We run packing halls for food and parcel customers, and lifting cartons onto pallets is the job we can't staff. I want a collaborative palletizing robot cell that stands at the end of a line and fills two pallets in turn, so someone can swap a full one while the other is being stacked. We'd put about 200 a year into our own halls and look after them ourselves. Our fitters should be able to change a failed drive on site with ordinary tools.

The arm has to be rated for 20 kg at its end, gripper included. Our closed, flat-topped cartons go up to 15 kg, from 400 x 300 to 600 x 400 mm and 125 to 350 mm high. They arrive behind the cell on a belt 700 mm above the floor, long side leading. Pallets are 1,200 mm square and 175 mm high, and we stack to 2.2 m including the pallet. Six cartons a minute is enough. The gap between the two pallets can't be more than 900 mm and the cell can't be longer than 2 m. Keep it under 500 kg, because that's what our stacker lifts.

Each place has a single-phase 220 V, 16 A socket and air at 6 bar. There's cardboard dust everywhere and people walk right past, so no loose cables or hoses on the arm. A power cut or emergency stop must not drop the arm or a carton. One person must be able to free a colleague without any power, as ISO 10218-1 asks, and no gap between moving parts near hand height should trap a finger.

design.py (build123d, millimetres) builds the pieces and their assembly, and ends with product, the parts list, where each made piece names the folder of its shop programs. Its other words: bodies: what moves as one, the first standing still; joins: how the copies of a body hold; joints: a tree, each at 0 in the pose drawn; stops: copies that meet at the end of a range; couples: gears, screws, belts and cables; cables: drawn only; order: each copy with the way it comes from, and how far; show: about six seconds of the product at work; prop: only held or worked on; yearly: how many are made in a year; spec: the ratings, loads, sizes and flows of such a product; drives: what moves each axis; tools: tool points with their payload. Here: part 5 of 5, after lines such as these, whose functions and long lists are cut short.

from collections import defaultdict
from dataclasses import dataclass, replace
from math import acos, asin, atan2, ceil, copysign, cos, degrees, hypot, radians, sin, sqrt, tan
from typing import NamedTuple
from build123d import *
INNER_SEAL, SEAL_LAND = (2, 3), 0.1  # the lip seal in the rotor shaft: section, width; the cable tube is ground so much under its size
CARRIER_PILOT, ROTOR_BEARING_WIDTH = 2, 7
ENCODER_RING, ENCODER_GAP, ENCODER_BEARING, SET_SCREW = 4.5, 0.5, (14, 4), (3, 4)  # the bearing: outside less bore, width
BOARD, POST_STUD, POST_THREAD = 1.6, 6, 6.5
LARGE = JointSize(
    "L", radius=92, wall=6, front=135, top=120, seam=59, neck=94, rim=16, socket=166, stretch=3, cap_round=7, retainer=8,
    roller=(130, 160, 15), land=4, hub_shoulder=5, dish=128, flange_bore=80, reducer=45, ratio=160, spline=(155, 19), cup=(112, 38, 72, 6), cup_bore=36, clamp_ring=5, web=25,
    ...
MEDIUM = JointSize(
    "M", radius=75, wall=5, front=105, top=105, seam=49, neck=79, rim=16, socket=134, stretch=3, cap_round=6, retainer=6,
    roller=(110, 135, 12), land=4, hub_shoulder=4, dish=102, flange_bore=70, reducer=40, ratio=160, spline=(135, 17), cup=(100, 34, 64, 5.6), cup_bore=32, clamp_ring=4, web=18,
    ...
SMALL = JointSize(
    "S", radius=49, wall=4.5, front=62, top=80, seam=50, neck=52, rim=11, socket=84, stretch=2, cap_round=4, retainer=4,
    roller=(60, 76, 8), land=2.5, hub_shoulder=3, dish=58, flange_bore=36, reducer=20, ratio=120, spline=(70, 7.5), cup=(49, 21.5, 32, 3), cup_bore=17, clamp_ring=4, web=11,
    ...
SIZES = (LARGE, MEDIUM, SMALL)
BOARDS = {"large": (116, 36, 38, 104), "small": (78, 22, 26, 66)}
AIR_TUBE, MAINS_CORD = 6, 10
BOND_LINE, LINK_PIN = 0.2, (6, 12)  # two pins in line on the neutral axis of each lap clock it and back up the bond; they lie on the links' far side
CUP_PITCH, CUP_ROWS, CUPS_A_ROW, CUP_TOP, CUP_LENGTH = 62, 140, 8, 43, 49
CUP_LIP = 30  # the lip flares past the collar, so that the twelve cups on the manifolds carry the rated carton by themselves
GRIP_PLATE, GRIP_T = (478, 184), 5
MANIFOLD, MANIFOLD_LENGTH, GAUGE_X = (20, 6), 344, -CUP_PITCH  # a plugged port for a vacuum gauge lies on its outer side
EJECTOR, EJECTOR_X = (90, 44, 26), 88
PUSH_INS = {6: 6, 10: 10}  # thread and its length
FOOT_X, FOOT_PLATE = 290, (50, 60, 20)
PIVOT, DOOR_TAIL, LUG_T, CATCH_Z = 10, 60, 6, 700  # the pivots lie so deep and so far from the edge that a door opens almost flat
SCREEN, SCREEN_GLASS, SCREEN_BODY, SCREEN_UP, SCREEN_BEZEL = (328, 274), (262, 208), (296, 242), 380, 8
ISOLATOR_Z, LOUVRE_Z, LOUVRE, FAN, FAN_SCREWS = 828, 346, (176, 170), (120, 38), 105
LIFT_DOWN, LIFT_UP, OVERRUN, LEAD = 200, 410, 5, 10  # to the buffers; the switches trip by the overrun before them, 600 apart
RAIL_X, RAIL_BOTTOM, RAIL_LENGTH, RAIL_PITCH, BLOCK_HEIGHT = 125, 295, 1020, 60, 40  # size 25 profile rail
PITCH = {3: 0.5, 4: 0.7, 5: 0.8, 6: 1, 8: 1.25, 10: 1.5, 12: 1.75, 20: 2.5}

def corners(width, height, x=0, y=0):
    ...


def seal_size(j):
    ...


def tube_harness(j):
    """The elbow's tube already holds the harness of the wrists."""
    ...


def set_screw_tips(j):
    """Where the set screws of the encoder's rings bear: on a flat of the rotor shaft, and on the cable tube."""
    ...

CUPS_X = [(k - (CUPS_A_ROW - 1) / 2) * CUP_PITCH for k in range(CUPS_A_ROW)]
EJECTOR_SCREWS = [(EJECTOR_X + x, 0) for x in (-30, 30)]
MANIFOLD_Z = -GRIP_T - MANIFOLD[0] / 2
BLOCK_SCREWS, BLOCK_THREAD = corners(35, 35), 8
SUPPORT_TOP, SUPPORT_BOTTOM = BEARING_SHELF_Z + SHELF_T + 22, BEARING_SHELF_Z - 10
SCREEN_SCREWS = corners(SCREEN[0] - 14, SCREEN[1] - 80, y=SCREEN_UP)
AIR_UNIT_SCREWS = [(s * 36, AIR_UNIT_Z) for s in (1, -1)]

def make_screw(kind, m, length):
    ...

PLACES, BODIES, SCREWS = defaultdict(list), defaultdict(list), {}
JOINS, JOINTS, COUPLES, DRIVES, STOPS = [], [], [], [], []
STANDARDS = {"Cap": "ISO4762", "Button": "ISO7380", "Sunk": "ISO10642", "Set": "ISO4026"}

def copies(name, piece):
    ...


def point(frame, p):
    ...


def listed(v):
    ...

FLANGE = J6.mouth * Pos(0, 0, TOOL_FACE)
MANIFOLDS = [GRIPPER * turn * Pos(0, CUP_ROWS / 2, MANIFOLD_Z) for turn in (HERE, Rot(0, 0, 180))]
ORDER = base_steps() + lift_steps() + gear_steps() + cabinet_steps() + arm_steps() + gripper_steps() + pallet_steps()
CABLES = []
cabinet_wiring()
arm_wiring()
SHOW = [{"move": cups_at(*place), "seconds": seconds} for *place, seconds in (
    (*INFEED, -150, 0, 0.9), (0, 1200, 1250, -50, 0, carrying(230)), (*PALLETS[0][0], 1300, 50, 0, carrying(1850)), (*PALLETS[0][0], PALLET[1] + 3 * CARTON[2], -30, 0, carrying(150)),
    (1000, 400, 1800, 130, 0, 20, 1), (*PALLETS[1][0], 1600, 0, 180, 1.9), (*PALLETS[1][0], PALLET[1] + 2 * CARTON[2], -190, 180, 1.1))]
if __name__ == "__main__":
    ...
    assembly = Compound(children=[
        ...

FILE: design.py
        *copies("Cap screw M8x16", make_screw("Cap", 8, 16)),  # Cap screw M8x16
        *copies("Cap screw M8x35", make_screw("Cap", 8, 35)),  # Cap screw M8x35
        *copies("Cap screw M8x40", make_screw("Cap", 8, 40)),  # Cap screw M8x40
        *copies("Cap screw M10x20", make_screw("Cap", 10, 20)),  # Cap screw M10x20
        *copies("Cap screw M10x40", make_screw("Cap", 10, 40)),  # Cap screw M10x40
        *copies("Cap screw M12x25", make_screw("Cap", 12, 25)),  # Cap screw M12x25
        *copies("Cap screw M12x40", make_screw("Cap", 12, 40)),  # Cap screw M12x40
        *copies("Set screw M3x4", make_screw("Set", 3, 4)),  # Set screw M3x4
        *copies("Sunk screw M3x10", make_screw("Sunk", 3, 10)),  # Sunk screw M3x10
        *copies("Sunk screw M3x12", make_screw("Sunk", 3, 12)),  # Sunk screw M3x12
        *copies("Sunk screw M4x12", make_screw("Sunk", 4, 12)),  # Sunk screw M4x12
        *copies("Sunk screw M5x16", make_screw("Sunk", 5, 16)),  # Sunk screw M5x16
        *copies("Sunk screw M5x20", make_screw("Sunk", 5, 20)),  # Sunk screw M5x20
        *copies("Sunk screw M6x16", make_screw("Sunk", 6, 16)),  # Sunk screw M6x16
    ])

YELLOW, AMBER, BLACK, STEEL, ALUMINIUM = "#f7e02e paint", "#f2b53c paint", "#1c1c1e paint", "mild steel S235", "aluminium 6061-T6"


def made(folder, material, finish):
    return {"folder": folder, "material": material, "finish": finish}


def bought(name, finish, grams, *threads, material=None):
    return {"bought": name, "finish": finish, "grams": grams, **({"threads": list(threads)} if threads else {}), **({"material": material} if material else {})}


def thread(male, m, start, end, pitch=None):
    return {"male": male, "d": m, "pitch": pitch or PITCH[m], "from": listed(start), "to": listed(end)}


def tapped_in(m, places, z0, z1):
    return [thread(False, m, (x, y, z0), (x, y, z1)) for x, y in places]


def joint_pieces(j):
    n, k = j.name.lower(), SIZES.index(j)
    motor = f"frameless torque motor {j.stator[0]} x {j.stator[2]}, 48 V, {(6.7, 3.2, 0.72)[k]} N m"
    reducer, roller = f"strain wave reducer, cup component set size {j.reducer}, {j.ratio}:1", "crossed roller bearing {} x {} x {}".format(*j.roller)
    brake, encoder = f"spring-applied brake {j.brake[0]}, 48 V {(12, 9, 5)[k]} W, {(10, 5, 1.2)[k]} N m", f"dual magnetic ring encoder {j.brake[0]}, 5 V, absolute 19 bit, two separate channels, with its own ball bearing"
    on_shaft, on_tube = (thread(False, SET_SCREW[0], tip, (0, j.brake[2] / 2 - 1.5, tip[2])) for tip in set_screw_tips(j))
    flange_metal, ring_metal = ("alloy steel 42CrMo4", "steel C45") if j is not SMALL else ("aluminium 7075-T6", ALUMINIUM)  # the wrists are kept light
    pieces = {
        "Housing": made(f"housing_{n}", "aluminium A356", AMBER), "Cap": made(f"cap_{n}", "ABS", "#2a2a2c plastic"),
        "Gasket": made(f"gasket_{n}", "foam", "black rubber"), "Band": made(f"band_{n}", "rubber EPDM", "black rubber"),
        "Retainer": made(f"retainer_{n}", ring_metal, BLACK), "Carrier": made(f"carrier_{n}", ring_metal, "blackened steel" if j is not SMALL else "aluminium"), "Flare": made(f"flare_{n}", ALUMINIUM, BLACK),
        "Output flange": made(f"output_flange_{n}", flange_metal, "blackened steel" if j is not SMALL else "aluminium"), "Output hub": made(f"output_hub_{n}", "alloy steel 42CrMo4", "blackened steel"),
        "Rotor shaft": made(f"rotor_shaft_{n}", "alloy steel 42CrMo4", "steel"), "Cable tube": made(f"cable_tube_{n}", "stainless steel 304", "stainless steel"),
        "Clamp ring": made(f"clamp_ring_{n}", "alloy steel 42CrMo4", "blackened steel"),
        "Inner seal": bought(f"rotary shaft seal {j.tube[0]} x {j.seal_seat} x {INNER_SEAL[1]}, FKM, made to size", "black rubber", (1.2, 0.9, 0.6)[k], material="rubber FKM"),
        "Stator": bought(motor, "copper", (2700, 1080, 240)[k]), "Rotor": bought(motor, "steel", (800, 280, 55)[k]),
        "Circular spline": bought(reducer, "steel", (1250, 920, 125)[k]), "Flexspline": bought(reducer, "steel", (290, 220, 45)[k]), "Wave generator": bought(reducer, "steel", (800, 560, 75)[k]),
        "Roller outer ring": bought(roller, "steel", (500, 280, 60)[k]), "Roller inner ring": bought(roller, "steel", (220, 120, 30)[k]),
        "Lip seal": bought("rotary shaft seal {:g} x {:g} x {:g}, NBR, made to size".format(*seal_size(j), j.retainer - 1), "black rubber", (20, 14, 3)[k], material="rubber NBR"),
        "Shim": bought(f"shim ring for a bearing of {j.rotor_bearings[1][1]}, from a graded set", "steel", (1.6, 1.3, 1)[k], material="spring steel"),
        "Dowel": {"bought": f"ISO2338 {j.dowel}x{2 * j.dowel}"},
        "End bush": bought(f"end bush for {j.tube[0]} mm tube", "black rubber", (1.5, 1, 0.7)[k], material="rubber NBR"),
        "Clamp bush": bought(f"slit strain relief bush for {j.tube[0]} mm tube, ways of {tube_harness(j)} and {AIR_TUBE}", "black rubber", (6, 4, 2)[k], material="rubber NBR"),
        "Cable tie": bought("push-mount cable tie 2.5 mm on an offset arm, for a 3 mm hole", "white plastic", 0.3, material="PA6"),
        "Brake": bought(brake, "blackened steel", (780, 480, 160)[k]), "Brake disc": bought(brake, "steel", (110, 80, 25)[k]),
        "Read head": bought(encoder, "green plastic", (65, 50, 22)[k]), "Motor ring": bought(encoder, "blackened steel", (50, 38, 15)[k], on_shaft), "Output ring": bought(encoder, "blackened steel", (60, 46, 19)[k], on_tube),
        **({"Heat bridge": made(f"heat_bridge_{n}", ALUMINIUM, "aluminium")} if j is not SMALL else {}),
    }
    for where, play, (number, d), bore in zip(("Front", "Rear"), (" C3", ""), j.rotor_bearings, j.shaft[::2]):  # both rings of the front one are pressed, which takes up play
        name = "BEARING 6805" if number == 6805 else f"ball bearing {number}-2RS{play}, {bore} x {d} x {ROTOR_BEARING_WIDTH}"
        pieces |= {f"{where} bearing {j.name} {ring} ring": bought(name, "steel", round(share * d)) for ring, share in (("outer", 0.5), ("inner", 0.25))}
    return {name if " bearing " in name else f"{name} {j.name}": piece for name, piece in pieces.items()}


SWING_BRAKE_NAME = f"spring-applied brake {LARGE.brake[0]} with light springs, 48 V 6 W, 2 N m"  # J1 bears no weight: 320 N m stop it without throwing a carton, and 270 N at the tool push it round
PANEL_THREAD = thread(True, 22, (0, 0, 0), (0, 0, -14), 1)
SERVO_NAME, SCREW_NAME = "servo motor 80 frame, 220 V 1 kW 4 N m, with 8 N m brake and absolute encoder", f"ball screw 25 x {LEAD} with flanged nut"
GUIDE_NAME, SUPPORT_NAME, FOOT_NAME = "profile rail guide size 25", "fixed bearing unit FK20", "levelling foot M20 x 120, pad 100"
SCREEN_NAME, ISOLATOR_NAME = "touchscreen 13 inch, 24 V 15 W, metal frame", "rotary isolator, two poles, 250 V 25 A"
LOCK_NAME, TOOL_COUPLING_NAME = "fail-safe solenoid bolt lock, 24 V 3 W continuous, unlocked by its own spring", "keyed hybrid connector, 4 contacts 24 V 3 A and a push-in way for 6 mm air tube"

product = {
    "name": "Collaborative palletizing cell, 20 kg",
    "yearly": 200,
    "pieces": {
        **{name: made(name.lower().replace(" ", "_"), STEEL, BLACK) for name in ("Deck", "Side beam", "Cross beam", "End plate", "Mast pad", "Bracket pad", "Floor bracket", "Pallet guide", "Pallet stop")},
        "Foot plate": {**made("foot_plate", STEEL, BLACK), "threads": tapped_in(20, [(0, 0)], 0, FOOT_PLATE[2])},
        **{name: made(name.lower().replace(" ", "_"), STEEL, "grey paint") for name in ("Mast foot", "Mast cheek", "Mast web", "Column tube", "Column head", "Crown plate", "Skirt", "Carriage", "Nut bracket")},
        **{name: made(name.lower().replace(" ", "_"), STEEL, "blackened steel") for name in ("Motor shelf", "Bearing shelf", "Top shelf")},
        **{name: made(name.lower().replace(" ", "_"), "steel DC01", YELLOW) for name in ("Sleeve half", "Lid half")},
        **{name: made(name.lower().replace(" ", "_"), "stainless steel 304", "stainless steel") for name in ("Side wall", "Stiffener", "Console", "Back panel", "Hood cheek", "Pivot lug", "Catch arm", "Hose bracket")},
        **{name: made(name.lower().replace(" ", "_"), "stainless steel 430", "stainless steel") for name in ("Door left", "Door right")},  # ferritic, for the magnetic catch
        **{name: made(name.lower().replace(" ", "_"), ALUMINIUM, "aluminium") for name in ("Tool flange", "Gripper plate", "Manifold", "Saddle")},
        **{name: made(name.lower().replace(" ", "_"), ALUMINIUM, "#85888c paint") for name in ("Adapter", "Rod", "Rod collar")},
        **{name: made(name.lower().replace(" ", "_"), ALUMINIUM, BLACK) for name in ("Upper arm tube", "Forearm tube")},
        **{name: made(name.lower().replace(" ", "_"), "FR4", "green plastic") for name in ("IO board", *(f"{kind} board {size}" for kind in ("Logic", "Power") for size in BOARDS))},
        "Back plate": made("back_plate", "aluminium 5052-H32", "aluminium"),
        "Elbow": made("elbow", "aluminium A356", AMBER),
        "Arm base": made("arm_base", STEEL, "blackened steel"),
        "Spacer M": made("spacer_m", "steel C45", "blackened steel"),
        "Flare E": made("flare_e", ALUMINIUM, BLACK),
        "Band E": made("band_e", "rubber EPDM", "black rubber"),
        **joint_pieces(LARGE), **joint_pieces(MEDIUM), **joint_pieces(SMALL),
        **{f"Post {n}": bought(f"hexagon standoff M3 x {n}, male and female", "brass", 0.2 * n, thread(True, 3, (0, 0, 0), (0, 0, -POST_STUD)), *tapped_in(3, [(0, 0)], n, n - POST_THREAD)) for n in (8, 12, 30, 35, 45)},
        "Swing brake L": bought(SWING_BRAKE_NAME, "blackened steel", 780),
        "Swing brake disc L": bought(SWING_BRAKE_NAME, "steel", 110),
        "Link pin": bought("grooved pin ISO 8740 {} x {}, stainless".format(*LINK_PIN), BLACK, 2.6, material="stainless steel 303"),
        "Foot pad": bought(FOOT_NAME, "black plastic", 350),
        "Foot stem": bought(FOOT_NAME, "zinc steel", 330, thread(True, 20, (0, 0, 150), (0, 0, 46))),
        "Foot nut": {"bought": "ISO4035 M20"},
        "Washer": {"bought": "ISO7089 M8", "finish": "blackened steel"},
        "Earth nut": {"bought": "ISO4032 M5"},
        "Dowel": {"bought": "ISO2338 8x20"},
        "Shelf dowel": {"bought": "ISO2338 6x35"},
        "Tube plug": bought("ribbed end plug for 120 x 60 tube", "black plastic", 40, material="LDPE"),
        "Gap pad": bought("thermal gap pad 46 x 33 x 1.5, 5 W/m K, one side tacky", "#7d8fb0 rubber", 7, material="silicone"),
        "Air union": bought("push-in union for 6 mm tube", "black plastic", 4),
        "Tool socket": bought(TOOL_COUPLING_NAME + ", flanged socket", "black plastic", 25, material="PA6"),
        "Tool plug": bought(TOOL_COUPLING_NAME + ", plug", "black plastic", 6, material="PA6"),
        "Rail": bought(GUIDE_NAME, "steel", 3200),
        "Rail block": bought(GUIDE_NAME, "steel", 510, *(thread(False, 6, (x, BLOCK_HEIGHT, z), (x, BLOCK_HEIGHT - BLOCK_THREAD, z)) for x, z in BLOCK_SCREWS)),
        "Lift servo": bought(SERVO_NAME, "black paint", 4500),
        "Lift servo shaft": bought(SERVO_NAME, "steel", 200),
        "Coupling": bought("disc coupling 40 x 50, half-shell clamp hubs 19 and 17 that come off sideways", "aluminium", 150),
        "Ball screw": bought(SCREW_NAME, "steel", 2900, thread(True, 20, (0, 0, SUPPORT_BOTTOM - 14), (0, 0, SUPPORT_BOTTOM + 2), 1)),
        "Ball nut": bought(SCREW_NAME, "steel", 650),
        "Screw support": bought(SUPPORT_NAME, "blackened steel", 950),
        "Support inner rings": bought(SUPPORT_NAME, "steel", 180),
        "Locknut": bought("precision locknut M20 x 1", "blackened steel", 45, thread(False, 20, (0, 0, 0), (0, 0, 11), 1)),
        "Screw bearing outer ring": {"bought": "BEARING 6004"},
        "Screw bearing inner ring": {"bought": "BEARING 6004"},
        "Buffer": bought("polyurethane rubber buffer 40 x 60, 90 Shore A, with M8 stud", "black rubber", 110, thread(True, 8, (0, 0, 0), (0, 0, -16))),
        "Home switch": bought("inductive home switch, 24 V", "orange plastic", 30),
        "Limit switch": bought("inductive proximity switch, 24 V", "orange plastic", 30),
        "Pallet sensor": bought("photoelectric pallet sensor, 24 V, range 100", "black plastic", 15),
        "Chain end": bought("energy chain end bracket, 27 x 27", "black plastic", 25),
        "Cable holder": bought("cable bundle holder 36 x 36", "black plastic", 20),
        "Arm supply": bought("power supply 220 V to 48 V, 3000 W, with fans", "aluminium", 4000),
        "Lift drive": bought("servo drive 220 V 1 kW, with 24 V control supply, safe torque off, braking resistor, safe brake output, brake release input and a dynamic brake that shorts the windings while it is off", "dark grey plastic", 1500),
        "Braking resistor": bought("braking resistor 0.8 ohm 300 W, 4 kW for 2 s, with thermal cut-out", "aluminium", 600),
        "Controller": bought("fanless robot controller with two-channel safety monitor (PL d, category 3), 24 V 40 W, CAN FD", "dark grey paint", 1800),
        "Backup unit": bought("DC UPS 24 V 10 A with sealed lead battery 3.2 Ah, fuse, charger, off timer and battery start input", "dark grey paint", 3200),
        "Bus buffer": bought("supercapacitor buffer 48 V 8 F, 60 A, with charger, fuse, output switch and bleeder", "aluminium", 1500),
        "Release supply": bought("DC converter 24 V to 48 V, 100 W", "aluminium", 400),
        "Release selector": bought("rotary switch 22 mm, off and seven places, binary coded, with a second deck, 24 V", "black plastic", 60, PANEL_THREAD),
        "Release button": bought("hold-to-run push button 22 mm, three closing contacts, 60 V DC 2 A", "#e8c81e plastic", 55, PANEL_THREAD),
        "Mounting rail": bought("mounting rail EN 60715 35 x 7.5", "zinc steel", 160),
        "Breaker": bought("circuit breaker, two poles, 250 V C16", "light grey plastic", 220),
        "Bus breaker": bought("DC circuit breaker, one pole, 60 V C40", "light grey plastic", 110),
        "Fuses": bought("fuse terminals: 4 A for controller and screen, 2 A each for arm, I/O board, lift drive, safety relay and release rail", "grey plastic", 70),
        "Logic supply": bought("rail power supply 220 V to 24 V, 240 W", "aluminium", 900),
        "Safety relay": bought("configurable two-channel safety relay with instant and delayed contacts, 24 V", "yellow plastic", 300),
        "Contactor": bought("contactor 250 V 25 A with mirror contact, coil 24 V", "dark grey plastic", 420),
        "Brake chopper": bought("brake chopper 48 V, 80 A, set to 54 V", "light grey plastic", 300),
        "Terminals": bought("terminal blocks 10 mm2, 16 ways, with earth", "grey plastic", 300),
        "Earth lug": bought("ring terminal M5, 4 mm2", "brass", 1),
        "Toothed washer": bought("toothed contact washer NF E 25-511, 5.1 x 12 x 1.1", "zinc steel", 0.8),
        "Pivot screw": bought("pivot screw M6 with 5 mm pin, class 10.9", "zinc steel", 6, thread(True, 6, (0, 0, 0), (0, 0, -LUG_T))),
        "Pivot spacer": bought("spacer 5.3 x 10 x 4", "white plastic", 1, material="PA6"),
        "Door catch": bought("magnetic push latch, 40 N, trips at 2.5 mm, throw 40 mm", "black plastic", 25),
        "Door lock": bought(LOCK_NAME, "zinc steel", 90),
        "Lock bolt": bought(LOCK_NAME, "steel", 17),
        "Door strip": bought("self-adhesive pile strip 19 x 4, 3 m", "black felt", 45, material="felt"),
        "Column wiper": bought("self-adhesive pile strip 20 x 4 with a side fringe, 1 m", "black felt", 15, material="felt"),
        "Door switch": bought("inductive safety switch, two channels, 24 V, range 6", "yellow plastic", 30),
        "Emergency stop": bought("emergency stop button 22 mm, two opening contacts, 24 V", "#b01c1c plastic", 60, PANEL_THREAD),
        "USB socket": bought("panel USB socket 22 mm with lid", "#55585c plastic", 25, PANEL_THREAD),
        "Key switch": bought("key switch 22 mm, 24 V", "black plastic", 50, PANEL_THREAD),
        "Power lamp": bought("indicator lamp 22 mm, 24 V 0.5 W", "#e6c8dc plastic", 30, PANEL_THREAD),
        **{f"{name} button": bought(f"lit push button 22 mm, {colour}, 24 V", finish, 45, PANEL_THREAD) for name, colour, finish in (("Reset", "yellow", "#e8dcb4 plastic"), ("Start", "green", "#b4e6d2 plastic"), ("Pause", "blue", "#b9e4e6 plastic"))},
        "Beacon": bought("dome beacon 50 mm, 24 V 2 W", "#e61e28 plastic", 60, PANEL_THREAD),
        "Legend plate": bought("self-adhesive legend plate 30 x 26", "black plastic", 1.5, material="ABS"),
        "Isolator": bought(ISOLATOR_NAME, "#4a4030 plastic", 160, PANEL_THREAD),
        "Isolator knob": bought(ISOLATOR_NAME, "#a81418 plastic", 30),
        **{name: bought("cable gland M20 x 1.5, for 6 to 12 mm", "black plastic", 12, thread(True, 20, (0, 0, 0), (0, 0, -10), 1.5)) for name in ("Mains gland", "Air gland")},
        "Gland nut": bought("gland nut M20 x 1.5", "black plastic", 2, thread(False, 20, (0, 0, 0), (0, 0, 6), 1.5)),
        **{name: bought("M12 socket in a 22 mm adapter", "nickel", 30, PANEL_THREAD) for name in ("Guard socket", "Carton socket")},
        "Panel nut": bought("panel nut M22 x 1", "black plastic", 4, thread(False, 22, (0, 0, 0), (0, 0, 6), 1)),
        "Touchscreen": bought(SCREEN_NAME, "#232325 plastic", 2000, *tapped_in(4, [(x, y - SCREEN_UP) for x, y in SCREEN_SCREWS], 0, SCREEN_BEZEL - 1.5)),
        "Screen glass": bought(SCREEN_NAME, "#dfeaf6 plastic", 250),
        "Louvre": bought("filter louvre for a 120 mm fan, with brass inserts", "#a4a6a8 plastic", 180, *tapped_in(4, corners(FAN_SCREWS, FAN_SCREWS), 0, 7)),
        "Fan": bought("fan 120 x 38, 24 V 6 W", "black plastic", 260),
        "Air unit": bought("filter regulator G1/4 with gauge and shut-off valve, 10 bar", "light grey paint", 450, *tapped_in(5, [(x, 0) for x, _ in AIR_UNIT_SCREWS], 0, 12)),
        "Mains plug": bought("mains plug IEC 60309, 2P+E, 250 V 16 A", "blue plastic", 140),
        "Grommet": bought("grommet for a 12 mm hole in 6 mm plate, cable 4", "black rubber", 1, material="rubber EPDM"),
        "Plate bush": bought("flanged cable bush for a 16 mm hole in 5 mm plate", "black rubber", 1, material="rubber EPDM"),
        "Tool button": bought("free-drive push button 12 mm, 24 V", "black plastic", 8),
        "Cup stem": bought("barbed suction cup stem M6 with self-closing check valve", "nickel", 12, thread(True, 6, (0, 0, 0), (0, 0, MANIFOLD[1]))),
        "Cup holder": bought("barbed suction cup holder M10 with self-closing check valve and side port for 6 mm tube", "nickel", 45, thread(True, 10, (0, 0, GRIP_T + 11), (0, 0, 0))),
        "Holder nut": {"bought": "ISO4035 M10"},
        "Holder washer": {"bought": "ISO7089 M10"},
        "Suction cup": bought(f"bellows suction cup {CUP_LIP} mm", "#3fdcae rubber", 5, material="silicone"),
        "Port plug": {"bought": f"{STANDARDS['Sunk']} M6x12", "finish": "nickel"},
        "Gauge plug": {"bought": f"{STANDARDS['Button']} M5x6", "finish": "blackened steel"},
        **{f"Push fitting M{m}": bought(f"push-in fitting M{m} for 6 mm tube", "nickel", m, thread(True, m, (0, 0, 0), (0, 0, -length))) for m, length in PUSH_INS.items()},
        "Ejector": bought("compact three-stage ejector with normally open suction valve, blow-off and non-return valves, vacuum and supply pressure sensors, CAN with 120 ohm terminator, 24 V 3 W; draws 280 l/min on 100 l/min at 6 bar", "dark grey plastic", 190, *tapped_in(4, [(x - EJECTOR_X, y) for x, y in EJECTOR_SCREWS], 0, -10)),
        "Pallet": {**bought("plastic pallet 1200 x 1200", "#b9b9bd plastic", 18000), "prop": True},
        "Carton": {**bought("carton 400 x 300 x 327", "#e3cda0 paint", 450), "prop": True},  # without its goods
        # Screws are of class 10.9, those of the reducers 12.9; all in the arm and the lift are set in threadlocker
        **{name: {"bought": standard, **({"finish": "blackened steel"} if name == "Button screw M8x25" else {})} for name, standard in SCREWS.items()},
    },
    "bodies": dict(BODIES),
    "joins": JOINS,
    "joints": JOINTS,
    "stops": STOPS,  # the arm has none: the controller keeps each joint within its range, and the gripper 120 clear of the forearm
    "couples": COUPLES,
    "drives": DRIVES,
    "tools": [{"on": "Tool flange-1", "at": listed(FLANGE.position), "payload_kg": 20}],  # 3 kg of gripper and 17 kg of carton
    # Supply rails
    #   220 V, 16 A: plug > isolator > breaker > logic supply, and through both contactors > arm supply and lift drive; earth > terminals > back plate, frame, shell, doors
    #   48 V, held by the controller to 62 A for 3 s and 30 A on average: arm supply > brake chopper (3.6 kW into its resistor; the arm returns 2.7 kW at most) > 40 A breaker > terminals
    #     > arm harness (4 mm2 PTFE, XT60) > power boards of J1 to J3 > 12 A slow fuse on J3's board > wrist harness (2 x 0.75 mm2 PTFE and two 8.5 A contacts a pole) > J4 to J6
    #     the bus buffer hangs on it at the chopper, and gives 2.8 kJ down to 40 V where a stop takes 1.8 at most
    #   24 V, 10 A: logic supply > backup unit > fuses > terminals > controller, screen, safety relay, lift drive, I/O board, fans, and in the arm harness > logic boards > tool socket > ejector
    #   24 V without backup, 0.5 A: logic supply > safety relay > door locks
    #   48 V release rail, 1 A: backup unit > release supply > 2 A fuse > two delayed contacts of the safety relay in series > its own core in the harness > gate supply and brake of each joint
    #     beside those contacts: fuse > the mirror contacts of both contactors > release button > the same core
    # What drives or reads each part
    #   joint motor: three-phase bridge of its power board (J1, J2: 38 A rms rated, 54 A peak), three phase leads; joint brake: low-side switch on the release rail, brake lead
    #   motor encoder: the drive processor of its logic board; output encoder: the monitor processor, which can shut off gates and brake by itself; both in the encoder lead
    #   logic boards, ejector and I/O board: one CAN bus from the controller, by the terminals and the arm harness; tool button: input of J6's logic board, two cores in the last harness
    #     the bus is ended with 120 ohm on the I/O board and in the ejector, and nowhere between
    #   lift servo with brake and encoder: lift drive, two cables; lift drive and screen: one data cable each from the controller
    #   emergency stop, door switches, guard socket, reset button, the contactors' mirror contacts, the 24 V without backup and the controller's monitor of speed, force and range: inputs of the safety relay
    #   stop of category 1, on loss of mains too: the relay's instant contacts make the controller brake all axes, in 1 s with a carton and 0.4 s without; 1.2 s later its delayed contacts open the
    #     release rail, the bus buffer's output, the lift drive's safe torque off and both contactors, so that the bridges are dead and all seven brakes close, whatever the processors do
    #   brake release without drive power or mains (ISO 10218-1): the release button starts the backup unit and feeds the release rail while it is held. The I/O board reads the selector and tells
    #     that one joint, with no controller, to open its brake; the lift's is opened by the selector's second deck. An axis that bears weight sinks against its shorted windings, J2 at 5 degrees a second
    #     and the lift, on its drive's dynamic brake, at under 20 mm a second
    #   door locks: a contact of the safety relay, in the door switches' cables. They let go with the isolator off, with a breaker, fuse or supply failed, or with the key switch at service
    #     and the drives off; all mains terminals are shrouded to IP20
    #   buttons, key switch, release selector, home and limit switch, pallet and carton sensors: inputs of the I/O board; lamps and beacon: its outputs
    # Air, 6 bar: air unit > 6 mm tube through the chain and all six joints, with three unions > tool socket > ejector > manifolds > cups
    #   the twelve cups on the manifolds carry the rated 17 kg; the four end cups steady cartons of 470 and more, and a cup that finds no carton is shut by its valve
    #   the controller weighs each carton in the first 10 mm of its lift, and sets it back unless the measured vacuum holds twice its load; with a carton the tool keeps to 1.2 m/s2 and 1.2 m/s, and within 3 degrees of upright
    #   on the pallet the blow-off runs until all sixteen lips are clear, so that an end cup which rests on the next carton leaves it standing
    "cables": CABLES,
    "order": ORDER,
    "show": SHOW,
    "spec": {"grams": 493000, "volts": 220, "watts": 3000,
             "flows": [{"of": "air", "bar": 0.8, "in": listed(point(place, (CUPS_X[3], 0, 3 - CUP_TOP - CUP_LENGTH - MANIFOLD_Z))), "out": listed(point(place, (0, -MANIFOLD[0] / 2 - 1, 0))), "bore": 2.5}
                       for place in MANIFOLDS]},
}
